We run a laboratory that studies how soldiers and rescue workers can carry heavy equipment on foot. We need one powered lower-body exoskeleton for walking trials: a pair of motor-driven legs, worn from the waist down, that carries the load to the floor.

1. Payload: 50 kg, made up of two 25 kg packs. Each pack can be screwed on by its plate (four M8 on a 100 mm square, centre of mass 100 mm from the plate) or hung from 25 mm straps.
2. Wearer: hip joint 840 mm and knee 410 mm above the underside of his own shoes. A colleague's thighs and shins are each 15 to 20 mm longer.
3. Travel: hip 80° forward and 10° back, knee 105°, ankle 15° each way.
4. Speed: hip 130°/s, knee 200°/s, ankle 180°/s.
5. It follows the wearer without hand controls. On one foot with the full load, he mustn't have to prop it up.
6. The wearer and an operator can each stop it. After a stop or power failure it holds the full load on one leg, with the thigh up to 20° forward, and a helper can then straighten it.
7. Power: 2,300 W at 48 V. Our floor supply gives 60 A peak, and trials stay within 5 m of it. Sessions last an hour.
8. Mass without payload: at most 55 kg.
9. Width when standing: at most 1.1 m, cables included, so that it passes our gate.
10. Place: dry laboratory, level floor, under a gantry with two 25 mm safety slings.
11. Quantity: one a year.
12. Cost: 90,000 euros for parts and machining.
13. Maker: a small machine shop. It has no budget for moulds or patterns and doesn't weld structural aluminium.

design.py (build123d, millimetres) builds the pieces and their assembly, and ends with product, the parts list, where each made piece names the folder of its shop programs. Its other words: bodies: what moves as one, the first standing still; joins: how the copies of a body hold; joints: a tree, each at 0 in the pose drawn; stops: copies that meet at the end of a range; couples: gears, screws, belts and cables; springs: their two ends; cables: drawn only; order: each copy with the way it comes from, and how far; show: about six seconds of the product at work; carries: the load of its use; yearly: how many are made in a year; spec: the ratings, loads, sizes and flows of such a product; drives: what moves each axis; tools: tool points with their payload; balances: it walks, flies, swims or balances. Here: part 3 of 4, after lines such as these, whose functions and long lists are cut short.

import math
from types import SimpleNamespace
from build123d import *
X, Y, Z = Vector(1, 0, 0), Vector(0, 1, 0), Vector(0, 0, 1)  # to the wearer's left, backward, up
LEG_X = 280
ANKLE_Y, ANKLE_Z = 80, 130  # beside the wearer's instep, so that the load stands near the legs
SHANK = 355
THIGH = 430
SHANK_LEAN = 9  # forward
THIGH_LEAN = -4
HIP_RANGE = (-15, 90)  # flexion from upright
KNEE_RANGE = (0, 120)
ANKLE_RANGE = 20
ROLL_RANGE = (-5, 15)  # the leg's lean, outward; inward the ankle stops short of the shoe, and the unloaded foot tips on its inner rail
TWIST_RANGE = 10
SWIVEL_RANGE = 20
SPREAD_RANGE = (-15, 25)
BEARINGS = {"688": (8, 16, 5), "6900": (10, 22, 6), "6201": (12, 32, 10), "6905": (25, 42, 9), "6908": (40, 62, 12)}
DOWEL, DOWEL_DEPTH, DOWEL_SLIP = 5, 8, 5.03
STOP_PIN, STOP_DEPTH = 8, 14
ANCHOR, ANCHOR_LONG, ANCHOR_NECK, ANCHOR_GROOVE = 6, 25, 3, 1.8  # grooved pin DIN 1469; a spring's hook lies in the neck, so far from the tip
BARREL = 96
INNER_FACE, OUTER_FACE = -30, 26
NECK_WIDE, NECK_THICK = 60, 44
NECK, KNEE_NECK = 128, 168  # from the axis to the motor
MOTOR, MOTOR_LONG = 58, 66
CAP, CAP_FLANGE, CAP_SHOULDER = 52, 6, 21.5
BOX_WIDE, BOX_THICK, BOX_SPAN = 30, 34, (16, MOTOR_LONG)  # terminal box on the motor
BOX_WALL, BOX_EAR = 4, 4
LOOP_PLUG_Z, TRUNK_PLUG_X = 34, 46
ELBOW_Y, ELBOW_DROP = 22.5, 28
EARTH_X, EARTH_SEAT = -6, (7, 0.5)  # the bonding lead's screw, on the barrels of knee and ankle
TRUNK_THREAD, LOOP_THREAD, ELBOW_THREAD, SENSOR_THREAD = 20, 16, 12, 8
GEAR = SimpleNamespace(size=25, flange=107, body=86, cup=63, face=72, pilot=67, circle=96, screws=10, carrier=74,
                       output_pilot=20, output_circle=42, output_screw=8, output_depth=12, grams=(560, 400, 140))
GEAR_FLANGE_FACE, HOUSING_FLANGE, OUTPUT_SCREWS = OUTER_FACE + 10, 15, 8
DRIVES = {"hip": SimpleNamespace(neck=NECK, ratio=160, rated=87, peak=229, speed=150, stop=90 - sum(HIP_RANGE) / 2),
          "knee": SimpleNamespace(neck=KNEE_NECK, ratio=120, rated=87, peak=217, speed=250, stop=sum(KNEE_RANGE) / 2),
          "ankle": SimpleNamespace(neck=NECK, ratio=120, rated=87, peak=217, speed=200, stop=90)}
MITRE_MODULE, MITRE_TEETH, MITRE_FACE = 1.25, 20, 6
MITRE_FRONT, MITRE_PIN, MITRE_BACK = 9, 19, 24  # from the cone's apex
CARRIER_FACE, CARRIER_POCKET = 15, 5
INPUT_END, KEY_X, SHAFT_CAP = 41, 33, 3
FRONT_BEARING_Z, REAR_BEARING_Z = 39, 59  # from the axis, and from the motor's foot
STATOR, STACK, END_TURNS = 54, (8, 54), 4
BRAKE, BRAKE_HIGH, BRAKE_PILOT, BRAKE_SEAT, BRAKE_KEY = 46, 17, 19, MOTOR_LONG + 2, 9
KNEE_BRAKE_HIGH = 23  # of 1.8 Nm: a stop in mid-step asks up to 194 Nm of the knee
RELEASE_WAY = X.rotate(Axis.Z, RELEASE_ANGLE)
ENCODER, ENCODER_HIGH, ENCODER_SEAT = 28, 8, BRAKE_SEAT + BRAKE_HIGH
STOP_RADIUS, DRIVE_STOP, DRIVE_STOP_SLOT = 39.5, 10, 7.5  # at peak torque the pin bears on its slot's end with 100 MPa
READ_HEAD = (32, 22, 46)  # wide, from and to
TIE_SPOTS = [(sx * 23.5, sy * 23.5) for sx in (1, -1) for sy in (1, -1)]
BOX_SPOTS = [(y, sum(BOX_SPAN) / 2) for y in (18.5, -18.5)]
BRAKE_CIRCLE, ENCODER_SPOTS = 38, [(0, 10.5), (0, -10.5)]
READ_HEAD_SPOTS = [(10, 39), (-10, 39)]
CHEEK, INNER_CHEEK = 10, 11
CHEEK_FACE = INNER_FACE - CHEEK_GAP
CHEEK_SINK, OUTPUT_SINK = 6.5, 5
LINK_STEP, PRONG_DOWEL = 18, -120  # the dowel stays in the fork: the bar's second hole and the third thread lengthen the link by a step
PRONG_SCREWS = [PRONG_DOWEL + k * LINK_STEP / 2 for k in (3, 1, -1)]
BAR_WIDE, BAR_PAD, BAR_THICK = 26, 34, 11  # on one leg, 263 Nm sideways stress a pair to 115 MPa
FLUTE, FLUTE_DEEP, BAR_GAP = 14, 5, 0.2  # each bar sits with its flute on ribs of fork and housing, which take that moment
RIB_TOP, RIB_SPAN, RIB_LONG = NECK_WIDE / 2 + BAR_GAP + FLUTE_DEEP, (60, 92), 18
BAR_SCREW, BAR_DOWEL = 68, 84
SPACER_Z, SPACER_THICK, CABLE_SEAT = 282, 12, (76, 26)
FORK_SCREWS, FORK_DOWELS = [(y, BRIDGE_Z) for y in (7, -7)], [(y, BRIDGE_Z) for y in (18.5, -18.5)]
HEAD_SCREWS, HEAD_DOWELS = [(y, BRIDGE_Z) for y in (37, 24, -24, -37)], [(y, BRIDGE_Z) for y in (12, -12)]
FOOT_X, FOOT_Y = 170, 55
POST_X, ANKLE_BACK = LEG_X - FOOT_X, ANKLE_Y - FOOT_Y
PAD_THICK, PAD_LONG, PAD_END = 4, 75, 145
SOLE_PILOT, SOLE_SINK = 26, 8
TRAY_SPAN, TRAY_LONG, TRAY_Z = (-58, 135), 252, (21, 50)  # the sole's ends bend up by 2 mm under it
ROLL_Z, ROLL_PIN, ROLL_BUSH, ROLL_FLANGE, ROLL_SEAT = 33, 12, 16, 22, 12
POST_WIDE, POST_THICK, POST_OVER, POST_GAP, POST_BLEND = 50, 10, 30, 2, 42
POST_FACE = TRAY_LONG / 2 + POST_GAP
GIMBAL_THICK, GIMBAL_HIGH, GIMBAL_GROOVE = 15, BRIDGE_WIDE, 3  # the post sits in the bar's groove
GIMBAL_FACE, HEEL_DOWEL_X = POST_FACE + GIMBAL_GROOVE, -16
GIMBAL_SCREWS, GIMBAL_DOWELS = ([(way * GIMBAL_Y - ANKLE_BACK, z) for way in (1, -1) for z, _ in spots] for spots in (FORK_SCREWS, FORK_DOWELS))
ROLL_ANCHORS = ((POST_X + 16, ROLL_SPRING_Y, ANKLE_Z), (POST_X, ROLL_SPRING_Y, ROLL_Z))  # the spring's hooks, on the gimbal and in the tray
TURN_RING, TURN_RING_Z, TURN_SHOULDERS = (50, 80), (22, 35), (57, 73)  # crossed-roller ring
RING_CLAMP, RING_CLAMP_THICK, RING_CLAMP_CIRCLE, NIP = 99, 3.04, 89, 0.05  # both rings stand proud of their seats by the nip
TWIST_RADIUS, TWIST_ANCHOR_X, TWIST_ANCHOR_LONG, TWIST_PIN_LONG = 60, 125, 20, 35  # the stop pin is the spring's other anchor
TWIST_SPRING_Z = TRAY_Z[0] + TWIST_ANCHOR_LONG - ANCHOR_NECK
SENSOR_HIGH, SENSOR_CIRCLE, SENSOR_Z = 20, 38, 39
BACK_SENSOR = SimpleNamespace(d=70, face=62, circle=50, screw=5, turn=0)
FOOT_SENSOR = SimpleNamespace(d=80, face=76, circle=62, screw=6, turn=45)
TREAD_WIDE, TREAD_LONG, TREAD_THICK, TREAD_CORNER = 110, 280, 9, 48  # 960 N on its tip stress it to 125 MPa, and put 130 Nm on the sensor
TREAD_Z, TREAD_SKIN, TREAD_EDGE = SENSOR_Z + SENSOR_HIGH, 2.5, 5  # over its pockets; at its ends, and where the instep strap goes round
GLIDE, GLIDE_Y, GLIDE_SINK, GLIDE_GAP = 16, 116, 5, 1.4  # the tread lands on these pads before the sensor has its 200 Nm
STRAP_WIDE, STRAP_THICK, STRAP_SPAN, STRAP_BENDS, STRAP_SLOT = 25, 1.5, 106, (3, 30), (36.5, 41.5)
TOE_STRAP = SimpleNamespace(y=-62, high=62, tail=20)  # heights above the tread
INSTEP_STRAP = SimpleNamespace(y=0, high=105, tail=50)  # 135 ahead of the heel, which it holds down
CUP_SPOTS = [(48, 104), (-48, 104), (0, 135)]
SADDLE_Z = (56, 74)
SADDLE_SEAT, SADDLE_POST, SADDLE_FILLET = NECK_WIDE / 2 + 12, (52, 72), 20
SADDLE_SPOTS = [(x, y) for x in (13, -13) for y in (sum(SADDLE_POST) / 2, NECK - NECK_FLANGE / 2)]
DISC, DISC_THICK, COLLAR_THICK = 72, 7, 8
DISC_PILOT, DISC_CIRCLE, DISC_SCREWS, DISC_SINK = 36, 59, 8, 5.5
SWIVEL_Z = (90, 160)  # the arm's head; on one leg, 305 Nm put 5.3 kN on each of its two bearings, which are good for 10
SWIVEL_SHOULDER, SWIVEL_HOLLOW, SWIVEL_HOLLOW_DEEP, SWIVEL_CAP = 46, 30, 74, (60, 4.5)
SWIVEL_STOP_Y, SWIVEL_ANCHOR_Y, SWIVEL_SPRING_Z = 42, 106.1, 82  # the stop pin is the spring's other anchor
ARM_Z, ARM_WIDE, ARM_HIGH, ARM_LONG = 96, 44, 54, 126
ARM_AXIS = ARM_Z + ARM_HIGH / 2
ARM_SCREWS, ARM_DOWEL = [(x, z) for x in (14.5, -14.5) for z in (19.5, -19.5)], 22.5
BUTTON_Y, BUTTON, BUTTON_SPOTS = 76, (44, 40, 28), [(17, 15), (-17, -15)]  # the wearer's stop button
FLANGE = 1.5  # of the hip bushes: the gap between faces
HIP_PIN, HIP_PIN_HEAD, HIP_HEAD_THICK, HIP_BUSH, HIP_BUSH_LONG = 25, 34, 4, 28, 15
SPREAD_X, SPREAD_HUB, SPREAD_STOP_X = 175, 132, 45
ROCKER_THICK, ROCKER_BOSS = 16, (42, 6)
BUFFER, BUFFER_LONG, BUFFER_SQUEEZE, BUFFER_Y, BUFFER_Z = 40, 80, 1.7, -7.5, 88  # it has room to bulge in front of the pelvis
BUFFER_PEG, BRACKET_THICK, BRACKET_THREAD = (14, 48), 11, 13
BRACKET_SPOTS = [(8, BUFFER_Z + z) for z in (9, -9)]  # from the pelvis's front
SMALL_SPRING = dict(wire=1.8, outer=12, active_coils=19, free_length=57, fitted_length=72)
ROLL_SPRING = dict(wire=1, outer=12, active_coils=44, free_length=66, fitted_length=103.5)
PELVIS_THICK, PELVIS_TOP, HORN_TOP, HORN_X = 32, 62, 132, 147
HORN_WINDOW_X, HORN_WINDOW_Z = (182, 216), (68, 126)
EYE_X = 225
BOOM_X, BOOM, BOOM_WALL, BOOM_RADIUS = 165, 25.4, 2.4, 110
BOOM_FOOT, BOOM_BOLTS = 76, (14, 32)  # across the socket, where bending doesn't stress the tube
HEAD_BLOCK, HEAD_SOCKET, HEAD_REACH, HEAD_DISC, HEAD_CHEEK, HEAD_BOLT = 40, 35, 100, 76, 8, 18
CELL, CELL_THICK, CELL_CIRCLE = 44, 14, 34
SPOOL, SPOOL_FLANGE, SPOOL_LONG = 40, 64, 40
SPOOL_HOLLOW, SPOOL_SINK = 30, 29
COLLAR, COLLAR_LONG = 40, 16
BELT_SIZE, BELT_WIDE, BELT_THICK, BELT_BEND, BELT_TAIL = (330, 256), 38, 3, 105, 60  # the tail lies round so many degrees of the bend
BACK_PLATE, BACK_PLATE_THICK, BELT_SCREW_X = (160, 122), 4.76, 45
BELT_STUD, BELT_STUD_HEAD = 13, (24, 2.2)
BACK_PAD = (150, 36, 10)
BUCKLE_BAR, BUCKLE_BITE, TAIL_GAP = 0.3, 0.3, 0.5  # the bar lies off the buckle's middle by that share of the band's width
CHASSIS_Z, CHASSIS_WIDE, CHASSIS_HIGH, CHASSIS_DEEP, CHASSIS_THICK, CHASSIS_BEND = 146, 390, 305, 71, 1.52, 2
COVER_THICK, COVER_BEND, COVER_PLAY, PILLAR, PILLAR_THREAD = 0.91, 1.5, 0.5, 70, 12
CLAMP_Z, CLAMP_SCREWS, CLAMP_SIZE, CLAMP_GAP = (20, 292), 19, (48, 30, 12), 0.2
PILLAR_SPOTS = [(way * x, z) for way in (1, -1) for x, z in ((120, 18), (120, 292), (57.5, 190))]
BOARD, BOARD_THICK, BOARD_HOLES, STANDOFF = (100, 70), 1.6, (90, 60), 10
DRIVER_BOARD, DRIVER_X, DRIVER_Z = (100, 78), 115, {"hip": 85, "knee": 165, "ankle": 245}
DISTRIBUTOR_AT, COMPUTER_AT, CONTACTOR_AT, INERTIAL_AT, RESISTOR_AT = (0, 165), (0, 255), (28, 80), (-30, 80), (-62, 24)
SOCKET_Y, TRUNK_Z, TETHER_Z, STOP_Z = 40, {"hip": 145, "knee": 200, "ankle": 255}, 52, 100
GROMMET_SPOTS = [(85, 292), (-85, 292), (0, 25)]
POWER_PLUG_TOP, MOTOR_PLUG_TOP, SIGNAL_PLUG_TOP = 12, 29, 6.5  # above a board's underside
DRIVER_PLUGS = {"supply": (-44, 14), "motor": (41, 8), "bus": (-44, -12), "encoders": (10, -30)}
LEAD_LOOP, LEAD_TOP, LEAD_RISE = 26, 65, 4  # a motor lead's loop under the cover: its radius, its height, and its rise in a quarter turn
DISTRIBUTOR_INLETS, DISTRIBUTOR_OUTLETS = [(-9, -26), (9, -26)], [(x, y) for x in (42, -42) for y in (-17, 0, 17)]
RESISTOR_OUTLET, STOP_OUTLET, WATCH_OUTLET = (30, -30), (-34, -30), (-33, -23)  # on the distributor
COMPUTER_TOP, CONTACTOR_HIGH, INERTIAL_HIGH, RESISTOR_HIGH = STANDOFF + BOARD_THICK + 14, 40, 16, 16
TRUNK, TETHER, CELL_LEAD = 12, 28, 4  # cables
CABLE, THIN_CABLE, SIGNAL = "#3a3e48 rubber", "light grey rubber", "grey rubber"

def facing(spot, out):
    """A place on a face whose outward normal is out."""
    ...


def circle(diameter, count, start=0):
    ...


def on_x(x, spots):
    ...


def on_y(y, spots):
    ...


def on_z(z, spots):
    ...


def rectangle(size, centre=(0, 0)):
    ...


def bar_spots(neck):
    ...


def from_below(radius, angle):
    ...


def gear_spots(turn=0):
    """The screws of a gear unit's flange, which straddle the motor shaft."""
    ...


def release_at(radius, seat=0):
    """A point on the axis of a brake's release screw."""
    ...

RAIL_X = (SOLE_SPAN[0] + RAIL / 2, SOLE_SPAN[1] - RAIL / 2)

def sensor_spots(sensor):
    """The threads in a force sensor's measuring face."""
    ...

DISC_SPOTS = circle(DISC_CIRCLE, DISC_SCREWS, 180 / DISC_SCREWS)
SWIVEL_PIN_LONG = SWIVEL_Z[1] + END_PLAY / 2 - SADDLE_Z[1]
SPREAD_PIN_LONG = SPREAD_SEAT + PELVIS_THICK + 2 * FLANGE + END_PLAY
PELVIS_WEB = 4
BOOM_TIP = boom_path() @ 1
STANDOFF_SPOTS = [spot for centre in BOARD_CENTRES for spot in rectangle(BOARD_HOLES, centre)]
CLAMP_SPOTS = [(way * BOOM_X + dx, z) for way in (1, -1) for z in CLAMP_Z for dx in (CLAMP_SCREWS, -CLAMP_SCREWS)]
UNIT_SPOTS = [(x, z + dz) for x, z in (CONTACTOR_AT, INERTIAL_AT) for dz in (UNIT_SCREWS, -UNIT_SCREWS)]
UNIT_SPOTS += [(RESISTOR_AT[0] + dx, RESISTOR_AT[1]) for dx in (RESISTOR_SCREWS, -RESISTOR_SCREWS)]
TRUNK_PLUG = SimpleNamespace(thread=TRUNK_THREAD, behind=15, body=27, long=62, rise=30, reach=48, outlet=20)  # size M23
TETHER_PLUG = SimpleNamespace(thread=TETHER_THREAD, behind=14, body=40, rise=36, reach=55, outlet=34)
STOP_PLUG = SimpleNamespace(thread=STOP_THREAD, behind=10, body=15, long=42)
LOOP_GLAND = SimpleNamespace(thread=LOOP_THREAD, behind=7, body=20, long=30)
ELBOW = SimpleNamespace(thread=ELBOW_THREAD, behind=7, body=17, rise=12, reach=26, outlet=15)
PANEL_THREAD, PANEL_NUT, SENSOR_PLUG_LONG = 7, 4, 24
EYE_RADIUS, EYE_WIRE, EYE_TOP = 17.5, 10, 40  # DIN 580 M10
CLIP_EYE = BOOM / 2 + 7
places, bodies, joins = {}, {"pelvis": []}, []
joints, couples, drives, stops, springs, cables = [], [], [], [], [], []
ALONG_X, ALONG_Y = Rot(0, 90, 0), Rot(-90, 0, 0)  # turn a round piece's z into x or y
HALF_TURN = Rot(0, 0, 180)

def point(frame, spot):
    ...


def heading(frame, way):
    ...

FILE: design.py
class Bench:
    """A sub-assembly. Its copies go on one body, and their places and ways are given in its frame."""

    def __init__(self, name, frame, body):
        self.name, self.frame, self.body, self.steps = name, frame, body, []

    def on(self, frame=None, body=None):
        """The same sub-assembly, seen from another frame or body."""
        other = Bench(self.name, frame or self.frame, body or self.body)
        other.steps = self.steps
        return other

    def copy(self, piece, at=Location(), body=None):
        places.setdefault(piece, []).append(self.frame * at)
        name = f"{piece}-{len(places[piece])}"
        bodies.setdefault(body or self.body, []).append(name)
        return name

    def step(self, names, way=None, travel=0, **how):
        self.steps.append({"put": list(names), **({"from": heading(self.frame, way), "travel": travel} if way else {}), **how})

    def put(self, piece, at=Location(), way=None, travel=0, **joined):
        name = self.copy(piece, at)
        self.step([name], way, travel)
        joins.extend([name, other, how] for how, other in joined.items())
        return name

    def screws(self, piece, spots, out, travel=None, **joined):
        """Screws, nuts or pins that come straight in along out."""
        names = [self.copy(piece, facing(spot, out)) for spot in spots]
        self.step(names, out, travel or int(piece.rpartition("x")[2]) + 8)
        joins.extend([name, other, how] for how, other in joined.items() for name in names)
        return names

    def bearing(self, size, at, way, travel, shaft, outer_body, how="press"):
        """Its inner ring is fast on the shaft; the outer ring, which it gives, slides into its seat."""
        inner, outer = self.copy(f"Bearing {size} inner", at), self.copy(f"Bearing {size} outer", at, outer_body)
        self.step([inner, outer], way, travel)
        joins.append([inner, shaft, how])
        return outer

    def spring(self, piece, wire, start, end, other, moves, pin=ANCHOR - ANCHOR_GROOVE, axis=Z):
        """An extension spring, hooked round a pin of this body and then round an anchor of the other, which both lie along axis."""
        along = (Vector(end) - Vector(start)).normalized()
        start, end = Vector(start) - along * (pin + wire) / 2, Vector(end) + along * (ANCHOR - ANCHOR_GROOVE + wire) / 2
        name = self.copy(piece, Plane(origin=start, x_dir=along.cross(axis), z_dir=along).location)
        self.step([name], path=[[round(v * move.length, 3) for v in heading(self.frame, move)] for move in moves])
        springs.append({"copy": name, "from": [self.body, point(self.frame, start)], "to": [other, point(self.frame, end)]})

    def anchor(self, neck, out, seat, d=ANCHOR, length=ANCHOR_LONG):
        return self.screws(f"Anchor {d}x{length}", [Vector(neck) - out * (length - ANCHOR_NECK)], out, press=seat)[0]

    def fit(self, group, way=None, travel=0):
        self.steps.append({"group": group.name, "steps": group.steps})
        self.step(["@" + group.name], way, travel)

    def hinge(self, name, moves, axis, limits=None, at=(0, 0, 0), stop=None, after=None):
        joint = {"name": name, "type": "hinge", "on": self.body, "moves": moves, "at": point(self.frame, at), "axis": list(axis)}
        joints.append(joint | ({"range": list(limits)} if limits else {}) | ({"after": after} if after else {}))
        stops.extend({"joint": name, "at": end, "between": stop} for end in (limits if stop else ()))

    def via(self, spot, way):
        """A point of a cable."""
        return [self.body, point(self.frame, spot), heading(self.frame, way)]

    def run(self, *points):
        """Several of them, each a spot and a way."""
        return [self.via(spot, way) for spot, way in points]


def cable(d, finish, *through):
    cables.append({"d": d, "finish": finish, "through": list(through)})

def drive(name, side, frame, body, yoke_frame, moves, axis, limits):
    """One driven joint: housing, gears, motor, brake and encoders on body, and the yoke that moves."""
    kind = name.split()[1].title()
    spec, hip, knee, ankle = DRIVES[kind.lower()], kind == "Hip", kind == "Knee", kind == "Ankle"
    neck = spec.neck
    unit = Bench(name + " drive", frame, body)
    housing = unit.put(kind + " housing")

    # Inner face: stop pin, support bearing and read head
    pin, = unit.screws("Dowel 10x22", [(INNER_FACE + STOP_DEPTH, *from_below(STOP_RADIUS, side * spec.stop))], -X, press=housing)
    unit.bearing("6905", facing((CHEEK_FACE, 0, 0), -X), -X, 20, housing, moves)
    unit.put("Read head", way=-X, travel=30)
    unit.screws("Cap screw M3x10", on_x(INNER_FACE + 3, READ_HEAD_SPOTS), -X)

    # Input shaft, turned half a tooth so that the mitre gears mesh
    wave = Bench(name + " input shaft", frame * Rot(180 / MITRE_TEETH, 0, 0) * ALONG_X, name + " input")
    shaft = wave.put("Input shaft")
    wheel = wave.put("Mitre gear", Rot(0, 180, 0), -Z, 30)
    wave.screws("Spring pin", [(0, -9, -MITRE_PIN)], Y, 26, press=shaft)
    wave.bearing("688", Pos(0, 0, -MITRE_BACK - 5), -Z, 15, shaft, body)
    wave.bearing("6900", Pos(0, 0, CARRIER_FACE), Z, 35, shaft, body)
    wave.put("Key", Pos(0, 0, KEY_X), Y, 15, press=shaft)
    unit.fit(wave, X, 70)
    lid = Bench(name + " carrier", frame * ALONG_X, body)
    carrier = lid.put("Large carrier")
    lid.put("Shim", Pos(0, 0, CARRIER_FACE + 6), -Z, 15, glue=carrier)
    unit.fit(lid, X, 35)
    unit.put("Large O-ring", facing((OUTER_FACE - 0.7, 0, 0), X), X, 25)
    reducer = [unit.copy(kind + " circular spline", ALONG_X), unit.on(yoke_frame, moves).copy(kind + " flexspline", ALONG_X),
               wave.copy(kind + " wave generator")]
    unit.step(reducer, X, 30)
    unit.screws("Cap screw M5x20", on_x(GEAR_FLANGE_FACE, gear_spots()), X, 65)
    hub = unit.on(wave.frame, wave.body)
    hub.put("Shaft cap", Pos(0, 0, INPUT_END + 1), Z, 30)
    hub.screws("Cap screw M4x12", [(0, 0, INPUT_END + 1 + SHAFT_CAP)], Z, 40)

    # Motor, brake and encoder
    foot = frame * Pos(0, 0, neck)
    rotor = Bench(name + " rotor shaft", frame, name + " rotor")
    spindle = rotor.put("Knee shaft" if knee else "Motor shaft")
    rotor.bearing("6201", Pos(0, 0, FRONT_BEARING_Z), -Z, 45, spindle, body)
    pinion = rotor.put("Mitre gear", way=-Z, travel=25)
    rotor.screws("Spring pin", [(0, -9, MITRE_PIN)], Y, 26, press=spindle)
    magnets = rotor.put("Rotor", Pos(0, 0, neck), Z, 95, glue=spindle)
    rotor.bearing("6900", Pos(0, 0, neck + REAR_BEARING_Z), Z, 45, spindle, body)
    rotor.put("Key", Pos(0, 0, neck + BRAKE_SEAT + BRAKE_KEY), Y, 15, press=spindle)
    unit.fit(rotor, Z, neck + 5)
    shell = Bench(name + " motor case", foot, body)
    case = shell.put("Motor case")
    shell.put("Shim", Pos(0, 0, REAR_BEARING_Z + 6), -Z, 75, glue=case)
    stator = shell.put("Stator", way=-Z, travel=65, glue=case)
    unit.fit(shell, Z, 100)
    motor, brake = unit.on(foot), "Knee brake" if knee else "Brake"
    back = BRAKE_SEAT + (KNEE_BRAKE_HIGH if knee else BRAKE_HIGH)  # the encoder's seat
    motor.step([motor.copy(brake, Pos(0, 0, BRAKE_SEAT)), motor.copy(brake + " disc", Pos(0, 0, BRAKE_SEAT), rotor.body)], Z, 35)
    motor.screws("Cap screw M3x20", on_z(ENCODER_SEAT - 3.5, circle(BRAKE_CIRCLE, 3, 60)), Z, 35)  # sunk deeper in the knee's brake
    sleeve = motor.copy("Encoder hub", Pos(0, 0, back + 1), rotor.body)
    motor.step([motor.copy("Motor encoder", Pos(0, 0, back)), sleeve], Z, 20)
    joins.append([sleeve, spindle, "glue"])
    motor.screws("Cap screw M3x12", on_z(back + ENCODER_HIGH, ENCODER_SPOTS), Z)
    motor.put("Knee motor cap" if knee else "Motor cap", Pos(0, 0, MOTOR_LONG), Z, 40)
    motor.screws("Cap screw M4x80", on_z(MOTOR_LONG + CAP_FLANGE, TIE_SPOTS), Z, 100)
    motor.screws("Release screw", [release_at(0, BRAKE_SEAT)], RELEASE_WAY, 30)
    outlet = Bench(name + " terminal box", foot, body)
    outlet.put("Terminal box")
    outlet.screws("Gland", [(MOTOR / 2 + BOX_THICK, 0, LOOP_PLUG_Z)], X, 15)
    trunk, toward = Vector(TRUNK_PLUG_X, 0, BOX_SPAN[1]), (Vector(1, 0.6, 0) if side > 0 else Vector(0.6, -1, 0)).normalized()
    outlet.put("Angled plug" if ankle else "Plug", Plane(origin=trunk, x_dir=toward, z_dir=Z).location, Z, 25)
    outlet.screws("Sensor plug" if ankle else "Blanking plug", [(TRUNK_PLUG_X, 0, BOX_SPAN[0])], -Z, 15)
    motor.fit(outlet, X, 20)
    motor.screws("Cap screw M3x8", on_x(MOTOR / 2 + BOX_EAR, BOX_SPOTS), X, 45)
    port, hole = (side if hip else -side) * ELBOW_Y, neck - ELBOW_DROP
    aim = Vector(0, side, 0) if hip else Vector(0, -side, -2.5 if knee else -0.2).normalized()
    unit.put("Elbow", Plane(origin=(NECK_THICK / 2, port, hole), x_dir=aim, z_dir=X).location, X, 20)

    # Yoke: outer cheek on the output flange, fork or gimbal bars, inner cheek on the support bearing
    yoke = unit.on(yoke_frame * Rot(90 - 90 * side if ankle else 0, 0, 0), moves)
    yoke.put("Outer ankle cheek" if ankle else "Outer cheek", way=X, travel=15)
    yoke.screws("Cap screw M8x16", on_x(GEAR.face + CHEEK - OUTPUT_SINK, circle(GEAR.output_circle, OUTPUT_SCREWS)), X, 30)
    crossing = [("Sprung gimbal bar", Location()), ("Gimbal bar", Pos(0, -2 * ANKLE_BACK, 0) * Rot(180, 0, 0))] if ankle else [("Fork", Location())]
    for piece, place in crossing:
        cross = Bench(f"{name} {piece.lower()}", yoke.frame * place, moves)
        member = cross.put(piece)
        for x, way, dowels in ((GEAR.face - DOWEL_DEPTH, X, HEAD_DOWELS), (CHEEK_FACE + DOWEL_DEPTH, -X, FORK_DOWELS)):
            cross.screws("Dowel 5x16", on_x(x, GIMBAL_DOWELS[:2] if ankle else dowels), way, press=member)
        if piece == "Sprung gimbal bar":
            cross.screws("Dowel 5x14", [(HEEL_DOWEL_X, POST_FACE - ANKLE_BACK - DOWEL_DEPTH, 0)], Y, press=member)
            cross.anchor(Vector(ROLL_ANCHORS[0]) - (POST_X, ANKLE_BACK, ANKLE_Z), -Y, member)
        if piece == "Gimbal bar":
            toe = cross.on(Pos(side * LEG_X, FOOT_Y, ANKLE_Z))
            toe.fit(post(name.split()[0], side, "Toe plate", -1), -Y, 20)
            toe.put("Roll cap", facing((0, -POST_FACE - POST_THICK, 0), -Y), -Y, 25)
            toe.screws("Cap screw M8x16", [(0, GIMBAL_THICK - GIMBAL_FACE, 0)], Y)
        if piece == "Fork":
            for way in (1, -1):
                cross.screws("Dowel 5x14", [(0, way * (RIB_TOP - DOWEL_DEPTH), PRONG_DOWEL)], way * Y, press=member)
        yoke.fit(cross, -X, 135)
    yoke.screws("Cap screw M6x14", on_x(GEAR.face + CHEEK - CHEEK_SINK, GIMBAL_SCREWS if ankle else HEAD_SCREWS), X, 30)
    inner = Bench(name + " inner cheek", yoke.frame, moves)
    cheek = inner.put("Inner cheek" if knee else f"Inner {kind.lower()} cheek")
    inner.put("Magnetic ring", facing((CHEEK_FACE, 0, 0), -X), X, 15, glue=cheek)
    yoke.fit(inner, -X, 20)
    yoke.screws("Cap screw M6x14", on_x(CHEEK_FACE - CHEEK + CHEEK_SINK, GIMBAL_SCREWS if ankle else FORK_SCREWS), -X, 30)
    if hip:
        unit.screws("Dowel 5x14", [(0, -side * (NECK_WIDE / 2 - DOWEL_DEPTH), BAR_DOWEL)], -side * Y, press=housing)
    for way in () if hip else (1, -1):
        unit.screws("Dowel 5x14", [(0, way * (RIB_TOP - DOWEL_DEPTH), BAR_DOWEL)], way * Y, press=housing)

    unit.hinge(name, moves, axis, limits, stop=[pin, cheek])
    unit.hinge(wave.body, wave.body, axis)
    unit.hinge(rotor.body, rotor.body, heading(frame, Z * Vector(heading(frame, X)).dot(axis)))
    couples.append({"follows": wave.body, "drive": name, "ratio": -spec.ratio, "between": [reducer[2], reducer[1]], "unit": True})
    couples.append({"follows": rotor.body, "drive": wave.body, "ratio": 1, "between": [pinion, wheel]})
    drives.append({"joint": name, "by": [stator, magnets], "rated": spec.rated, "peak": spec.peak, "speed": spec.speed, "brake": True})

    # Leads of stator, brake, motor encoder and read head, which plug on to the trunk's socket in the terminal box
    x, z, flat = TRUNK_PLUG_X - TRUNK_THREAD / 2 + 1, BOX_SPAN[1] - 9, BRAKE / 2 - 3
    contacts = BOX_SPAN[1] - TRUNK_PLUG.behind
    cable(3, "red rubber", *motor.run(((STATOR / 2 - 3, 0, z), X), ((x, 0, z), X)))
    cable(2, "yellow rubber", *motor.run(((flat, 3.5, BRAKE_SEAT + 12), (0.3, 0, -1)), ((flat + 2, 3.5, BRAKE_SEAT - 1), -Z), ((29, 3.5, z + 1), X),
                                         ((x + 0.7, 3.5, z + 1), X)))
    cable(2.5, SIGNAL, *motor.run(((ENCODER / 2, -3.5, back + 5), X), ((flat + 2, -3.5, back - 3), -Z),
                                  ((flat + 2, -3.5, BRAKE_SEAT - 1), -Z), ((29, -3.5, z + 1), X), ((x + 0.7, -3.5, z + 1), X)))
    cable(2.5, SIGNAL, *motor.run(((MOTOR / 2 + BOX_THICK - LOOP_GLAND.behind, 0, LOOP_PLUG_Z), -X), ((TRUNK_PLUG_X, -2, LOOP_PLUG_Z + 10), Z),
                                  ((TRUNK_PLUG_X, -2, contacts), Z)))
    cable(2.5, SIGNAL, *unit.run(((-26, 0, READ_HEAD[2]), Z), ((-32, port, hole - 10), Z), ((-22, port, hole), X),
                                 ((NECK_THICK / 2 - ELBOW.behind, port, hole), X)))
    if ankle:
        cable(2.5, SIGNAL, *motor.run(((TRUNK_PLUG_X, 0, BOX_SPAN[0] + 5), Z), ((TRUNK_PLUG_X, 4, contacts), Z)))
    if not hip:  # thin leads bond the loop's screen to the barrel, and at the ankle to the terminal box
        tag, bend = Vector(EARTH_X, -side * (BARREL / 2 - EARTH_SEAT[1]), 0), Vector(NECK_THICK / 2 + ELBOW.rise, port, hole)
        unit.screws("Bright screw M3x6", [tag], Y * -side)
        cable(2.5, "#d9a0a8 rubber", *unit.run((bend + aim * (ELBOW.reach - 3) - X * ELBOW.outlet / 2, aim - X * 0.6),
                                               ((14, -side * 57, 26), (-0.4, 0, -1)), (tag + (2.5, -side * 1.5, 1), (-1, side * 0.3, -0.5))))
    if ankle:
        cable(2.5, "white rubber" if side > 0 else "black rubber", motor.via((TRUNK_PLUG_X + 11, -side * 10, BOX_SPAN[0]), -Z),
              *unit.run(((68, port, hole + 14), -Z), (bend + X * (ELBOW.outlet / 2 + 1.5), -X)))
    unit.loop_start = motor.via((MOTOR / 2 + BOX_THICK + LOOP_GLAND.long, 0, LOOP_PLUG_Z), X)
    unit.loop_end = unit.via(Vector(NECK_THICK / 2 + ELBOW.rise, port, hole) + aim * ELBOW.reach, -aim)
    angled, straight = trunk + Z * TRUNK_PLUG.rise + toward * TRUNK_PLUG.reach, trunk + Z * TRUNK_PLUG.long
    unit.trunk_end = motor.via(angled, -toward) if ankle else motor.via(straight, -Z)
    return unit


def link(leg, piece, length, neck, spacer=False):
    """Two bars, from the housing below to the fork above."""
    for turn in (Location(), HALF_TURN):
        face = leg.on(leg.frame * turn * Pos(0, NECK_WIDE / 2 + BAR_GAP, 0))
        face.put(piece, way=Y, travel=20)
        face.screws("Bright screw M6x16", on_y(BAR_THICK, [(0, BAR_SCREW), (0, length + PRONG_SCREWS[0])]), Y)
        face.screws("Button screw M6x16", on_y(BAR_THICK, [bar_spots(neck)[1], (0, length + PRONG_SCREWS[1])] + [(0, SPACER_Z)] * spacer), Y)


def foot(hand, side):
    """Sole, tray, sensor, tread and binding."""
    ahead = Pos(side * FOOT_X, FOOT_Y, 0)
    frame = ahead * Rot(0, 0, 90 - 90 * side)
    sole = Bench(hand + " foot", frame, hand + " sole")
    plate = sole.put("Sole")
    hooks = (TWIST_RADIUS, 0, TWIST_SPRING_Z), (TWIST_ANCHOR_X, 0, TWIST_SPRING_Z)
    pin = sole.anchor(hooks[0], Z, plate, STOP_PIN, TWIST_PIN_LONG)
    for x in RAIL_X:
        for way in (1, -1):
            sole.put("Sole pad", Pos(x, way * (PAD_END - PAD_LONG / 2), 0), -Z, 15, glue=plate)
    sole.put("Sole hub", way=Z, travel=15)

    tray = Bench(hand + " tray", frame, hand + " tray")
    dish = tray.put("Foot tray")
    tray.anchor(hooks[1], Z, dish, length=TWIST_ANCHOR_LONG)
    x, y, z = ROLL_ANCHORS[1]
    tray.anchor((x, side * y, z), Y * -side, dish)
    for way in (1, -1):
        tray.put("Roll bush", facing((0, way * TRAY_LONG / 2, ROLL_Z), Y * -way), Y * way, 20, press=dish)
        tray.put("Glide pad", Pos(0, way * GLIDE_Y, TRAY_Z[1]), Z, 15, press=dish)
    ring = Pos(0, 0, TURN_RING_Z[0])
    tray.step([tray.copy("Turn ring outer", ring), tray.copy("Turn ring inner", ring, sole.body)], Z, 35)
    tray.put("Ring clamp", Pos(0, 0, TURN_RING_Z[1]), Z, 20)
    tray.screws("Button screw M4x10", on_z(TURN_RING_Z[1] + RING_CLAMP_THICK, circle(RING_CLAMP_CIRCLE, 8)), Z, 30)
    sole.fit(tray, Z, 35)
    sole.put("Sensor spacer", Pos(0, 0, TURN_RING_Z[1]), Z, 25)
    sole.put("Foot sensor", Pos(0, 0, SENSOR_Z), Z, 25)
    sole.screws("Cap screw M5x35", on_z(PAD_THICK + SOLE_SINK, circle(SENSOR_CIRCLE, 4, 45)), -Z, 45)
    sole.spring("Small spring", SMALL_SPRING["wire"], *hooks, tray.body, [Z * 30], STOP_PIN - ANCHOR_GROOVE)

    binding = Bench(hand + " binding", ahead * Pos(0, 0, TREAD_Z), sole.body)
    tread = binding.put("Tread")
    binding.put("Heel cup", Pos(0, 0, TREAD_THICK), Z, 20)
    binding.screws("Tapping screw 3.5x16", on_z(TREAD_THICK - TREAD_EDGE, CUP_SPOTS), -Z)
    sole.fit(binding, Z, 30)
    shoe = sole.on(binding.frame)
    shoe.screws("Sunk screw M6x16", on_z(TREAD_THICK, sensor_spots(FOOT_SENSOR)), Z)
    upright = Rot(0, 0, 90 + 90 * side) * Rot(90, 0, 0)  # the tails hang on the inner side, clear of the ankle
    for piece, strap, z in (("Shoe strap", TOE_STRAP, 0), ("Instep strap", INSTEP_STRAP, TREAD_THICK + STRAP_THICK)):
        buckle = shoe.copy("Shoe buckle", Pos(0, strap.y, TREAD_THICK + strap.high + STRAP_THICK + TAIL_GAP) * upright)
        band = shoe.copy(piece, Pos(0, strap.y, z) * upright)
        shoe.step([buckle], Z, 20)
        shoe.step([band], in_place="threaded")
        joins.extend([[band, tread, "tie"], [buckle, band, "sew"]])
    sole.plate, sole.twist_stop, sole.tray = plate, [pin, dish], tray
    return sole


def post(hand, side, piece, way):
    """The toe plate or the heel post, with its roll pin."""
    middle = Pos(side * FOOT_X, FOOT_Y + way * (POST_FACE + POST_THICK / 2), 0)
    arm = Bench(f"{hand} {piece.lower()}", middle, hand + " gimbal")
    arm.plate = arm.put(piece, Rot(0, 0, 90 - 90 * side))
    arm.put("Roll pin", facing((0, way * POST_THICK / 2, ROLL_Z), Y * -way), Y * way, 30, press=arm.plate)
    return arm


KNEE_AT = Vector(0, ANKLE_Y - SHANK * math.sin(math.radians(SHANK_LEAN)), ANKLE_Z + SHANK * math.cos(math.radians(SHANK_LEAN)))
HIP_AT = KNEE_AT + Vector(0, -THIGH * math.sin(math.radians(THIGH_LEAN)), THIGH * math.cos(math.radians(THIGH_LEAN)))
ROCKER_AT = HIP_AT + Vector(0, ARM_LONG, ARM_AXIS)
PELVIS_AT = Pos(ROCKER_AT + Y * (ROCKER_THICK + FLANGE))
CHASSIS_AT = PELVIS_AT * Pos(0, (PELVIS_THICK + BOOM) / 2, CHASSIS_Z)
PLUG_AIM, TETHER_AIM = Vector(0, 0.6, -0.8), Vector(0, 0.28, -0.96)  # the angled plugs on the back box
robot = Bench("robot", PELVIS_AT, "pelvis")
box = Bench("back box", CHASSIS_AT, "pelvis")
PELVIS = robot.put("Pelvis")


def leg(hand, side):
    """Built from the foot up, then pinned to the pelvis. The right drives are the left ones turned about their motors' axes."""
    def joint_frame(at, lean):
        return Pos(at + X * (side * LEG_X)) * Rot(lean, 0, 0) * Rot(0, 0, 90 - 90 * side)

    rocker, hip, thigh, shank, gimbal = (f"{hand} {part}" for part in ("rocker", "hip housing", "thigh", "shank", "gimbal"))
    ankle_at, knee_bend = Vector(0, ANKLE_Y, ANKLE_Z), SHANK_LEAN - THIGH_LEAN
    raised = {hand + " hip": 45, hand + " knee": 40}  # the foot tilts, and crosses the other, only off the floor
    hip_drive = drive(hand + " hip", side, joint_frame(HIP_AT, -90), hip, joint_frame(HIP_AT, THIGH_LEAN), thigh, -X,
                      [a + THIGH_LEAN for a in HIP_RANGE])
    knee_drive = drive(hand + " knee", side, joint_frame(KNEE_AT, THIGH_LEAN), thigh, joint_frame(KNEE_AT, SHANK_LEAN), shank, X,
                       [a - knee_bend for a in KNEE_RANGE])
    ankle_drive = drive(hand + " ankle", side, joint_frame(ankle_at, SHANK_LEAN), shank, joint_frame(ankle_at, 0), gimbal, -X,
                        [a - SHANK_LEAN for a in (-ANKLE_RANGE, ANKLE_RANGE)])

    # Ankle: with the toe plate on it, its pin goes into the tray's front bush; the heel post closes the stirrup
    sole, heel = foot(hand, side), post(hand, side, "Heel post", 1)
    limb = Bench(hand + " leg", Pos(side * FOOT_X, FOOT_Y, 0), gimbal)
    limb.fit(sole)
    limb.fit(ankle_drive, -Y, 300)
    limb.fit(heel, Y, 30)
    limb.screws("Cap screw M8x20", [(side * POST_X, POST_FACE + POST_THICK, ANKLE_Z)], Y)
    hooks = [(side * x, y, z) for x, y, z in ROLL_ANCHORS]  # the spring is lowered behind the ankle's housing, and pushed back on to its anchors
    limb.spring("Roll spring", ROLL_SPRING["wire"], *hooks, sole.tray.body, [Y * -13, Z * 130], axis=Y)
    limb.hinge(hand + " ankle roll", sole.tray.body, Y * -side, ROLL_RANGE, (0, 0, ROLL_Z), [heel.plate, sole.plate], raised)
    sole.tray.hinge(hand + " ankle rotation", sole.body, Z, (-TWIST_RANGE, TWIST_RANGE), (0, 0, sum(TURN_RING_Z) / 2), sole.twist_stop)

    # Shank and thigh
    lower, upper = limb.on(ankle_drive.frame, shank), limb.on(knee_drive.frame, thigh)
    lower.fit(knee_drive, Z, 60)
    link(lower, "Shank bar", SHANK, NECK)
    upper.put("Link spacer", Pos(0, 0, SPACER_Z) * Rot(90 - 90 * side, 0, 0), Z, 30)
    upper.fit(hip_drive, Z, 60)
    link(upper, "Thigh bar", THIGH, KNEE_NECK, spacer=True)

    # Hip rotation: saddle and pin on the hip's housing; arm and rocker turn on them
    top = limb.on(Pos(HIP_AT + X * (side * LEG_X)), hip)
    saddle = Bench(hand + " saddle", top.frame, hip)
    seat = saddle.put("Hip saddle")
    swivel_stop, = saddle.screws("Dowel 8x36", [(0, SWIVEL_STOP_Y, SADDLE_Z[1] - STOP_DEPTH)], Z, press=seat)
    pin = saddle.put("Swivel pin", Pos(0, 0, SADDLE_Z[1]), Z, 30)
    saddle.put("Swivel collar", Pos(0, 0, SADDLE_Z[1] + DISC_THICK), Z, 90)
    saddle.screws("Cap screw M5x20", on_z(SADDLE_Z[1] + DISC_THICK + COLLAR_THICK - DISC_SINK, DISC_SPOTS), Z, 100)
    lower_ring = saddle.bearing("6908", Pos(0, 0, SWIVEL_Z[0]), Z, 80, pin, rocker)
    top.fit(saddle, Z, 40)
    top.screws("Cap screw M6x20", on_z(SADDLE_SEAT, SADDLE_SPOTS), Z, 60)
    arm = Bench(hand + " hip arm", top.frame, rocker)
    beam = arm.put("Hip arm", Pos(0, 0, ARM_AXIS))
    hooks = (0, SWIVEL_STOP_Y, SWIVEL_SPRING_Z), (0, SWIVEL_ANCHOR_Y, SWIVEL_SPRING_Z)
    arm.anchor(hooks[1], -Z, beam)
    arm.screws("Dowel 5x14", [(0, ARM_LONG - DOWEL_DEPTH, ARM_AXIS + ARM_DOWEL)], Y, press=beam)
    pivot = Pos(ROCKER_AT + X * (side * SPREAD_X))
    swing = Bench(hand + " rocker", pivot, rocker)
    lever = swing.put(hand.title() + " rocker")
    swing.put("Spread pin", facing((0, -ROCKER_BOSS[1], 0), Y), -Y, 70, press=lever)
    spread_stop, = swing.screws("Dowel 8x24", [(side * SPREAD_STOP_X, 0, 0)], Y, press=lever)
    arm.fit(swing, Y, 20)
    arm.screws("Cap screw M8x30", [(x, ARM_LONG + ROCKER_THICK, ARM_AXIS + z) for x, z in ARM_SCREWS], Y, 40)
    if side > 0:  # the wearer's own stop button, under his left hand
        button = arm.on(arm.frame * Pos(0, BUTTON_Y, ARM_AXIS + ARM_WIDE / 2))
        button.step([button.copy("Button box"), button.copy("Stop button", Pos(0, 0, BUTTON[2]))], Z, 30)
        button.screws("Cap screw M4x30", on_z(BUTTON[2] - 4.5, BUTTON_SPOTS), Z, 55)
        lead = button.run(((BUTTON[0] / 2, 0, 14), X), ((60, 40, 50), (0.1, 1, 0.8)))
        socket = box.run(((292, SOCKET_Y - 20, STOP_Z - 60), (-0.3, 0.3, 1)), ((CHASSIS_WIDE / 2 + STOP_PLUG.long, SOCKET_Y, STOP_Z), -X))
        cable(6, "black rubber", *lead, *socket)
    top.fit(arm, Z, 85)
    upper_ring = top.bearing("6908", Pos(0, 0, SWIVEL_Z[1] - BEARINGS["6908"][2]), Z, 20, pin, rocker, "glue")
    joins.extend([ring, beam, "glue"] for ring in (lower_ring, upper_ring))  # retaining compound: the load on them turns round at every step
    end = SADDLE_Z[1] + SWIVEL_PIN_LONG
    top.put("Swivel cap", Pos(0, 0, end), Z, 15)
    top.screws("Sunk screw M6x12", [(0, 0, end + SWIVEL_CAP[1])], Z)
    top.spring("Small spring", SMALL_SPRING["wire"], *hooks, rocker, [X * side * 30], STOP_PIN)
    arm.hinge(hand + " hip rotation", hip, Z * side, (-SWIVEL_RANGE, SWIVEL_RANGE), (0, 0, SWIVEL_Z[0]), [swivel_stop, beam])

    # Hip abduction: the rocker's pin goes through the pelvis
    frame = robot.on(pivot * Pos(0, ROCKER_THICK + FLANGE, 0))
    frame.put("Hip bush", ALONG_Y, -Y, 25, press=PELVIS)
    frame.put("Hip bush", facing((0, PELVIS_THICK, 0), -Y), Y, 25, press=PELVIS)
    frame.fit(limb, -Y, 300)
    cap, end = robot.on(pivot, rocker), SPREAD_PIN_LONG - ROCKER_BOSS[1]
    cap.put("Pin cap", facing((0, end, 0), Y), Y, 15)
    cap.screws("Cap screw M8x16", [(0, end + HIP_HEAD_THICK, 0)], Y)
    horn = pivot * Pos(side * SPREAD_HUB / 2, BUFFER_Y, BUFFER_Z) * Rot(0, 90 - 90 * side, 0)
    buffer = Bench(hand + " buffer", horn, "pelvis")
    bracket = buffer.put("Buffer bracket")
    cushion = buffer.put("Buffer", facing((0, 0, 0), -X), -X, 60, press=bracket)
    # The buffer is fast on its peg alone: the rocker's ear leaves it when the leg swings out
    springs.append({"copy": cushion, "from": ["pelvis", point(horn, (0, 0, 0))], "to": [rocker, point(horn, (-BUFFER_LONG, 0, 0))]})
    frame.fit(buffer, X * side, 95)
    frame.screws("Cap screw M6x20", on_x(side * (SPREAD_HUB / 2 + BRACKET_THICK), BRACKET_SPOTS), X * side)
    frame.hinge(hand + " hip abduction", rocker, Y * -side, SPREAD_RANGE, stop=[spread_stop, PELVIS], after=raised)
    leg_cables(side, hip_drive, knee_drive, ankle_drive, sole)


def leg_cables(side, hip, knee, ankle, sole):
    """On a drive the points read outward, backward (downward at the hip) and along the motor; on the back box outward, backward, up."""
    def on(bench, *points):
        return bench.run(*[((x, side * y, z), (u, side * v, w)) for (x, y, z), (u, v, w) in points])

    def behind(joint, *points):
        plug = (Vector(CHASSIS_WIDE / 2 + TRUNK_PLUG.rise, SOCKET_Y, TRUNK_Z[joint]) + PLUG_AIM * TRUNK_PLUG.reach, PLUG_AIM)
        return box.run(*[((side * x, y, z), (side * u, v, w)) for (x, y, z), (u, v, w) in (plug, *points)])

    hip_loop = on(hip, ((136, 42, 160), (0, 1, -0.2)), ((86, 108, 122), (-1, 0, -0.5)))
    slack = 0 if side > 0 else 24  # the right cables hang wider
    knee_loop = on(knee, ((134, -2, 160), (0.1 + slack / 60, -0.1, -1)), ((134 + slack, -28, 50), (-0.05, -0.35, -1)),
                   ((90 + slack / 2, -70, -26), (-1, -0.15, 0)), ((42, -64, 44), (-0.2, 0.3, 1)))
    to_hip = behind("hip", ((232, 112, -20), (0.05, 0.1, -1)), ((235 + slack, 135, -300), -Z), ((285 + slack, 170, -375 - slack), (1, 0.4, 0)),
                    ((330 + slack, 160, -310), (0, -0.4, 1)))
    to_knee = behind("knee", ((222, 130, 10), (-0.05, 0.1, -1)))
    to_thigh = behind("ankle", ((212, 148, 40), (-0.05, 0.1, -1)))
    if side > 0:  # the left cables are slung higher than the right ones
        ankle_loop = on(ankle, ((165, -8, 128), (0.7, -0.2, -1)), ((194, -40, 40), (0, -0.35, -1)),
                        ((138, -88, -16), (-1, -0.4, 0.1)), ((98, -102, 30), (-0.4, 0, 1)), ((62, -90, 80), (-0.8, 0.5, 0.7)))
        to_knee += box.run(((205, 135, -330), (0, -0.1, -1)))
        to_knee += on(knee, ((0, 215, 135), (0.6, -1, -0.2)), ((55, 118, 215), (0, -0.2, 1)))
        to_thigh += box.run(((190, 145, -300), (0, -0.2, -1)))
        to_thigh += on(knee, ((10, 220, 270), (0.7, -1, 0)), ((70, 140, 350), (0.2, -1, 0.9)))
        sleeve = on(ankle, ((158, 78, 300), (0.2, 0, -1)), ((160, 78, 290), (0.2, 0, -1)))
        to_ankle = on(knee, ((112, 48, 90), (0.25, 0.1, -1))) + sleeve + on(ankle, ((130, 51, 228), (-1, -0.6, -0.15)))
        cable(TRUNK + 1.5, "white rubber", *sleeve)  # a marking sleeve
    else:
        ankle_loop = on(ankle, ((150, -8, 118), (0.55, -0.2, -1)), ((178, -44, 20), (0, -0.35, -1)),
                        ((138, -100, -32), (-1, -0.5, 0.1)), ((104, -112, 28), (-0.3, 0.1, 1)), ((70, -88, 82), (-1, 0.4, 0.6)))
        to_knee += box.run(((-190, 125, -400), (0.15, -0.2, -1)), ((-200, 50, -625), (-0.6, -1, 0)))
        to_knee += on(knee, ((20, 135, 160), (0.5, -0.6, 1)))
        to_thigh += box.run(((-175, 140, -360), (0.15, -0.2, -1)), ((-210, 60, -585), (-0.6, -1, 0)))
        to_thigh += on(knee, ((50, 165, 250), (0.4, -0.4, 1)))
        to_ankle = on(knee, ((106, 62, 50), (0.05, 0.2, -1))) + on(ankle, ((104, 100, 290), (-0.1, 0, -1)))
    seat = on(knee, ((74, 80, 368), (0, -1, -0.3)), ((*CABLE_SEAT, 300), -Z), ((*CABLE_SEAT, 250), -Z))
    for unit, loop in ((hip, hip_loop), (knee, knee_loop), (ankle, ankle_loop)):  # a conduit, in which the read head's lead runs
        cable(TRUNK, CABLE, unit.loop_start, *loop, unit.loop_end)
    cable(TRUNK, CABLE, *to_hip, hip.trunk_end)
    cable(TRUNK, CABLE, *to_knee, *on(knee, ((TRUNK_PLUG_X, 44, 338), -Y)), knee.trunk_end)
    cable(TRUNK, CABLE, *to_thigh, *seat, *to_ankle, ankle.trunk_end)
    ahead = Vector(0.8, -0.6, 0)  # the foot sensor's lead passes in front of the ankle's barrel
    cable(5, THIN_CABLE, *on(sole, (ahead * FOOT_SENSOR.d / 2 + Z * 54, ahead), ((150, -52, 44), X), ((222, -30, 100), (0.1, 0.4, 1))),
          *on(ankle, ((80, 12, 78), (-1, -0.2, 0.7)), ((TRUNK_PLUG_X, 0, NECK + BOX_SPAN[0] - SENSOR_PLUG_LONG), Z)))

def boom(side):
    """A boom with its load cell and spool, and the cell's leads to the computer."""
    foot_frame = PELVIS_AT * Pos(side * BOOM_X, PELVIS_THICK / 2, BOOM_FOOT)
    arm = Bench(f"{'left' if side > 0 else 'right'} boom", foot_frame * Pos(BOOM_TIP), "pelvis")
    tube = arm.on(foot_frame).put("Boom")
    clip = 90
    arm.put("Cable clip", facing((0, clip + 14, 0), -Y), -Y, 120, clamp=tube)
    arm.put("Collar", Pos(0, HEAD_SOCKET, 0) * ALONG_Y, -Y, 65)
    arm.screws("Set screw M5x8", [(BOOM / 2 + 8, HEAD_SOCKET + COLLAR_LONG / 2, 0)], X)
    arm.put("Boom head", way=-Y, travel=45)
    arm.screws("Cap screw M6x50", [(0, HEAD_BOLT, HEAD_BLOCK / 2)], Z)
    arm.screws("Lock nut M6", [(0, HEAD_BOLT, -HEAD_BLOCK / 2)], -Z, 20)
    cheek = arm.on(arm.frame * Pos(-HEAD_BLOCK / 2, -HEAD_REACH, 0))
    cheek.put("Load cell", Rot(0, -90, 0), -X, 20)
    cheek.screws("Cap screw M4x12", on_x(HEAD_CHEEK - 4.5, circle(CELL_CIRCLE, 3)), X, 30)
    cheek.put("Spool", ALONG_X, X, 25)
    cheek.screws("Cap screw M8x30", [(HEAD_CHEEK + 1 + SPOOL_LONG - SPOOL_SINK, 0, 0)], X, 70)
    socket = robot.on(foot_frame)
    socket.fit(arm, Z, 70)
    socket.screws("Cap screw M6x45", [(side * (HORN_X - BOOM_X), 0, z) for z in BOOM_BOLTS], X * -side)
    socket.screws("Lock nut M6", [(side * (HORN_WINDOW_X[0] - BOOM_X), 0, z) for z in BOOM_BOLTS], X * side, 20)
    x, z = side * GROMMET_SPOTS[0][0], GROMMET_SPOTS[0][1]
    for k, (u, v) in enumerate(circle(1.17 * CELL_LEAD, 3, 90)):  # a lead for each axis of the load cell
        fan = 5 * (k - 1)
        arch = arm.run(((6 * side - 34, fan - 92, 58), (1, 0.2, 0.5)), ((24, fan - 60, 58 + v), (0.8, 1, -0.45)), ((34 + u, 10, 30 + v), (-0.3, 1, -0.1)))
        along = arm.run(((u, clip - 8, CLIP_EYE + v), Y), ((u, clip + 20, CLIP_EYE + v), Y), ((2 * fan - side * 36, 200, -25), (-side * 0.2, 1, -0.9)))
        inward = box.run(((x + side * 12 + fan, -55, z + 55), (-side * 0.2, 0.15, -1)), ((x + u, -8, z + v), Y), ((x + u, 15, z + v), Y),
                         ((side * 60, 52, 285 + fan), (-side, 0, -0.5)), ((side * 25, COMPUTER_TOP, 268 + fan), -Y))
        cable(CELL_LEAD, CABLE, cheek.via((-CELL_THICK, fan, 10), (-1, 0, 0.6)), *arch, *along, *inward)


def sling(side, piece):
    hang = robot.on(PELVIS_AT * Pos(side * EYE_X, PELVIS_THICK / 2, HORN_TOP))
    eye = hang.put("Eye bolt", way=Z, travel=25)
    band = hang.copy(piece, Pos(0, 0, EYE_TOP))
    hang.step([band], in_place="threaded")
    joins.append([band, eye, "tie"])


def harness():
    """The belt hangs on the back sensor alone."""
    back = robot.on(PELVIS_AT * Rot(90, 0, 0))
    back.put("Force sensor", way=Z, travel=20)
    back.screws("Cap screw M5x12", on_z(-PELVIS_WEB, circle(SENSOR_CIRCLE, 4, 45)), -Z, 50)
    plate = back.put("Back plate", Pos(0, 0, SENSOR_HIGH), Z, 20)
    face = SENSOR_HIGH + BACK_PLATE_THICK
    back.screws("Sunk screw M5x12", on_z(face, sensor_spots(BACK_SENSOR)), Z)
    loop = PELVIS_AT * Pos(0, -face - BELT_THICK, 0) * Rot(180, 0, 0)
    strap = Bench("belt", loop, "pelvis")
    buckle, belt = strap.put("Belt buckle", Pos(0, BELT_SIZE[1] + BELT_THICK + TAIL_GAP, 0)), strap.copy("Belt")
    strap.step([belt], in_place="threaded")
    joins.append([buckle, belt, "sew"])
    back.fit(strap, Z, 60)
    spots = [(BELT_SCREW_X, 0), (-BELT_SCREW_X, 0)]
    back.screws("Belt stud", on_z(face, spots), Z, 15)
    back.screws("Button screw M5x10", on_z(face + BELT_THICK + BELT_STUD_HEAD[1], spots), Z)
    for way in (1, -1):
        back.put("Back pad", Pos(0, way * (BELT_WIDE + BACK_PAD[1] + 4) / 2, face), Z, 20, glue=plate)
    low = GROMMET_SPOTS[2][1]
    inward = box.run(((0, -38, low - 32), Z), ((0, -6, low), Y), ((0, 25, low), Y), ((-8, 60, 75), Z), ((-8, 60, 205), Z),
                     ((-8, COMPUTER_TOP, 240), -Y))
    cable(5, THIN_CABLE, robot.via((0, -10, BACK_SENSOR.d / 2), Z), *inward)


def back_box():
    chassis = box.put("Chassis")
    studs = [box.copy("Standoff", facing(spot, Y)) for spot in on_y(0, STANDOFF_SPOTS)]
    box.step(studs, -Y, 20)
    joins.extend([stud, chassis, "press"] for stud in studs)
    for spot in on_y(0, GROMMET_SPOTS):
        box.put("Grommet", facing(spot, Y), -Y, 15, snap=chassis)
    wall = CHASSIS_WIDE / 2
    sockets = [(side, z, "Angled plug", "Socket nut", PLUG_AIM) for side in (1, -1) for z in TRUNK_Z.values()]
    sockets += [(side, STOP_Z, "Stop plug", "Stop nut", Y) for side in (1, -1)] + [(1, TETHER_Z, "Tether plug", "Tether nut", TETHER_AIM)]
    for side, z, plug, nut, aim in sockets:
        box.put(plug, Plane(origin=(side * wall, SOCKET_Y, z), x_dir=aim, z_dir=X * side).location, X * side, 25)
        box.screws(nut, [(side * (wall - CHASSIS_THICK), SOCKET_Y, z)], X * -side, 20)

    def board(piece, centre, side):
        card = box.on(CHASSIS_AT * Plane(origin=(centre[0], STANDOFF, centre[1]), x_dir=X * side, z_dir=Y).location)
        card.put(piece, way=Z, travel=75)
        card.screws("Button screw M3x6", on_z(BOARD_THICK, rectangle(BOARD_HOLES)), Z)
        return card

    distributor = board("Distributor board", DISTRIBUTOR_AT, -1)
    board("Computer", COMPUTER_AT, -1)
    for piece, (x, z), turn in (("Contactor", CONTACTOR_AT, 0), ("Inertial unit", INERTIAL_AT, 0), ("Braking resistor", RESISTOR_AT, 90)):
        box.put(piece, Pos(x, CHASSIS_THICK, z) * ALONG_Y * Rot(0, 0, turn), Y, 75)
    box.screws("Button screw M4x12", on_y(0, UNIT_SPOTS), -Y)
    box.screws("Lock nut M4", on_y(CHASSIS_THICK + 3, UNIT_SPOTS), Y, 50)

    def jumper(d, finish, start, end, level):
        """A lead that rises from one terminal, runs under the cover and drops on another."""
        a, b = Vector(start[1]), Vector(end[1])
        run = Vector(b.X - a.X, 0, b.Z - a.Z)
        bend = min(run.length / 2, 20)
        tops = [Vector(p.X, level, p.Z) + run.normalized() * k for p, k in ((a, bend), (b, -bend))][:1 + (run.length > 50)]
        cable(d, finish, start, *[["pelvis", list(p), list(run.normalized())] for p in tops], end)

    def socket_leads(side, joint, motor, encoders):
        """From a trunk's socket to its driver: the motor's lead makes a loop, and the encoders' lead passes under it."""
        inward, mouth = X * -side, Vector(side * (wall - TRUNK_PLUG.behind), SOCKET_Y, TRUNK_Z[joint])
        plug, signal = (Vector(end[1]) - CHASSIS_AT.position for end in (motor, encoders))
        x, z = plug.X - side * LEAD_LOOP, plug.Z - LEAD_LOOP
        quarters = [(x, mouth.Z, inward), (x - side * LEAD_LOOP, z, -Z), (x, z - LEAD_LOOP, -inward), (plug.X, z, Z)]
        loop = [((u, LEAD_TOP - (3 - k) * LEAD_RISE, w), way) for k, (u, w, way) in enumerate(quarters)]
        cable(5, "orange rubber", *box.run((mouth + Y * 5, inward), *loop), motor)
        across = Z * (signal.Z - mouth.Z)
        cable(4, SIGNAL, *box.run((mouth, inward), (mouth + inward * 30 + Y * 5 + across / 4, inward * 40 + across)), encoders)

    floor = CHASSIS_AT.position.Y
    run_line = (*STOP_OUTLET, SIGNAL_PLUG_TOP)
    for side in (1, -1):
        bus = box.via((side * 32, COMPUTER_TOP, 240), Y)
        for row, (joint, z) in enumerate(DRIVER_Z.items()):
            card = board("Driver board", (side * DRIVER_X, z), side)
            tops = {"supply": POWER_PLUG_TOP, "motor": MOTOR_PLUG_TOP}
            pad = {name: (*spot, tops.get(name, SIGNAL_PLUG_TOP)) for name, spot in DRIVER_PLUGS.items()}
            outlet = [spot for spot in DISTRIBUTOR_OUTLETS if spot[0] * side < 0][row]
            jumper(5, "red rubber", distributor.via((*outlet, POWER_PLUG_TOP), Z), card.via(pad["supply"], -Z), floor + 46)
            jumper(3, "blue rubber", bus, card.via(pad["bus"], -Z), floor + 54)
            if row == 0:
                jumper(2, "yellow rubber", distributor.via(run_line, Z), card.via(pad["bus"], -Z), floor + 58)
            bus = card.via(pad["bus"], Z)
            socket_leads(side, joint, card.via(pad["motor"], -Z), card.via(pad["encoders"], -Z))
    (x, z), top, inside = CONTACTOR_AT, CHASSIS_THICK + CONTACTOR_HIGH, wall - TETHER_PLUG.behind
    inlet, back = (distributor.via((*spot, POWER_PLUG_TOP), -Z) for spot in DISTRIBUTOR_INLETS)
    cable(6, "red rubber", *box.run(((inside, SOCKET_Y + 6, TETHER_Z - 6), -X), ((x + 45, 62, z - 30), (-1, 0, 0.4)), ((x + 8, top, z - 8), -Y)))
    jumper(6, "red rubber", box.via((x + 8, top, z + 8), Y), inlet, floor + 64)
    cable(6, "black rubber", *box.run(((inside, SOCKET_Y + 6, TETHER_Z + 6), -X), ((120, 54, 72), (-1, 0, 0.4)), ((16, 50, 124), (-1, 0, 0.5))), back)
    cable(5, "blue rubber", *box.run(((inside, SOCKET_Y - 6, TETHER_Z), -X), ((100, 60, 110), (-0.5, 0, 1)), ((40, 62, 185), (-0.5, 0, 1)),
                                     ((18, 55, 238), (-0.3, 0, 1)), ((12, COMPUTER_TOP, 258), -Y)))
    inside = wall - STOP_PLUG.behind
    cable(4, "yellow rubber", *box.run(((inside, SOCKET_Y, STOP_Z), -X), ((110, 64, 122), -X), ((-110, 64, 122), -X), ((-inside, SOCKET_Y + 2, STOP_Z), -X)))
    hot_in, hot_out = ((RESISTOR_AT[0] + dx, CHASSIS_THICK + RESISTOR_HIGH, RESISTOR_AT[1]) for dx in (-30, 30))  # the resistor's thermostat
    cable(3, "yellow rubber", *box.run(((-inside, SOCKET_Y - 2, STOP_Z), X), ((-120, 56, 70), (1, 0, -1)), (hot_in, -Y)))
    jumper(3, "yellow rubber", box.via(hot_out, Y), box.via((x - 10, top, z - 8), -Y), floor + 66)
    jumper(2, SIGNAL, distributor.via((*WATCH_OUTLET, SIGNAL_PLUG_TOP), Z), box.via((20, COMPUTER_TOP, 236), -Y), floor + 42)
    cable(3, "yellow rubber", *box.run(((inside, SOCKET_Y - 2, STOP_Z), -X), ((80, 48, 118), (-1, 0, 0.3))), distributor.via(run_line, -Z))
    jumper(3, "yellow rubber", box.via((x - 10, top, z + 8), Y), box.via((0, COMPUTER_TOP, 236), -Y), floor + 64)
    for way in (1, -1):
        resistor = box.via((RESISTOR_AT[0] + way * 12, CHASSIS_THICK + RESISTOR_HIGH, RESISTOR_AT[1]), Y)
        jumper(3, "white rubber", resistor, distributor.via((RESISTOR_OUTLET[0] - way * 2.5, RESISTOR_OUTLET[1], POWER_PLUG_TOP), -Z), floor + 40)
    attitude = box.via((INERTIAL_AT[0], CHASSIS_THICK + INERTIAL_HIGH, INERTIAL_AT[1]), Y)
    jumper(3, SIGNAL, attitude, box.via((-20, COMPUTER_TOP, 236), -Y), floor + 58)
    box.screws("Pillar", on_y(CHASSIS_THICK, PILLAR_SPOTS), Y, 20)
    box.screws("Button screw M4x10", on_y(0, PILLAR_SPOTS), -Y)

    frame = robot.on(CHASSIS_AT)
    frame.fit(box, Y, 60)
    for side in (1, -1):
        for z in CLAMP_Z:
            frame.put("Tube clamp", Pos(side * BOOM_X, -BOOM / 2, z), -Y, 40)
    frame.screws("Cap screw M5x12", on_y(CHASSIS_THICK, CLAMP_SPOTS), Y)
    frame.put("Cover", Pos(0, CHASSIS_THICK + PILLAR, 0) * Rot(90, 0, 0), Y, 85)
    frame.screws("Button screw M4x10", on_y(CHASSIS_THICK + PILLAR + COVER_THICK, PILLAR_SPOTS), Y)


def tether():
    """The supply's bundle and the stop button's lead, over the floor on the wearer's left."""
    floor = robot.on(Location())
    floor.put("Supply plug", facing((395, -400, 20), (0.3, 1, 0)), Z, 40)
    floor.put("Stop pendant", Pos(640, -320, 0), Z, 40)
    lies = TETHER / 2
    bundle = floor.run(((222, 335, 1000), (-0.2, 0.3, -1)), ((110, 400, 700), (-0.3, 0.2, -1)), ((58, 470, 130), (0.1, 0, -1)),
                       ((190, 440, lies), (1, -0.5, 0)), ((412, 225, lies), (0.6, -1, 0)), ((530, 62, lies), (0.8, -1, 0)), ((604, -66, lies), -Y),
                       ((520, -166, lies), (-1, -0.5, 0)), ((432, -270, lies), (-0.4, -1, 0)), ((412, -342, 20), (-0.3, -1, 0)))
    lead = floor.run(((-268, 290, 1230), (0, 0.3, -1)), ((-205, 340, 880), (0.5, 0.1, -1)), ((10, 345, 600), (0.3, 0.1, -1)), ((44, 380, 90), (0.2, 0, -1)),
                     ((200, 325, 4), (1, -0.6, 0)), ((366, 135, 4), (0.4, -1, 0)), ((464, -53, 4), (0.6, -1, 0)), ((526, -164, TETHER + 4), (0.6, -1, 0)),
                     ((606, -320, 14), X))
    plug = Vector(CHASSIS_WIDE / 2 + TETHER_PLUG.rise, SOCKET_Y, TETHER_Z) + TETHER_AIM * TETHER_PLUG.reach
    cable(TETHER, "black rubber", box.via(plug, TETHER_AIM), *bundle)
    cable(7, THIN_CABLE, box.via((-CHASSIS_WIDE / 2 - STOP_PLUG.long, SOCKET_Y, STOP_Z), -X), *lead)


# Rails:
#   48 V, 60 A peak, from the floor supply through the 5 m extension, the tether, the contactor and the distributor's fuses to the six drivers.
#     That supply has the main fuse, takes back what the motors give in use from 51 V, and ramps up only once the contactor has closed.
#     Behind the contactor the distributor's own chopper puts the braking resistor across the bus at 54 V, through a 7.5 A fuse,
#     which a chopper that stays on blows within a second. A sense line tells the computer of that, and of a blown fuse.
#   RUN, 48 V, 1.5 A, from a fuse of the distributor through the second contacts of both stop buttons, and along the bus cables to the drivers.
#     It alone feeds each driver's brake output (0.2 A) and, through a diode, the 12 V of its gate drivers. Each driver's controller senses it.
#   24 V, 2 A, fused in the floor supply, through the tether to the computer, and from its output through the buttons' first contacts
#     and the braking resistor's thermostat to the contactor's coil.
#   5 V, 0.3 A, from each driver's step-down converter to its two encoders, and at the ankles to the foot sensor.
# Each motor (14 A rated, 30 A peak), its thermistor, its brake and its two encoders reach their driver by one 12 mm hybrid trunk with screened pairs.
#   Both encoders are absolute, on one BiSS-C chain over RS-422; the read head's lead joins it through the loop.
# One CAN bus a leg runs from the computer over the hip, knee and ankle drivers to the foot sensor, which terminates it.
# The back sensor, the load cells and the inertial unit go straight to the computer.
# Either stop button, the wearer's or the operator's, opens the contactor and the RUN line: the bridges go dead and the spring brakes hold all six joints,
#   as they do when the supply fails. A helper then frees one joint after another by its brake's thumb screw. There are no fans.
leg("left", 1)
leg("right", -1)
boom(1)
boom(-1)
back_box()
harness()
sling(1, "Left sling")
sling(-1, "Right sling")
tether()


# ================================================================ Parts list
BLACK, CLEAR = "#1c1d20 anodised aluminium", "aluminium"
HARD, PLAIN, SHEET = "aluminium 7075-T6", "aluminium 6061-T6", "aluminium 5052-H32"
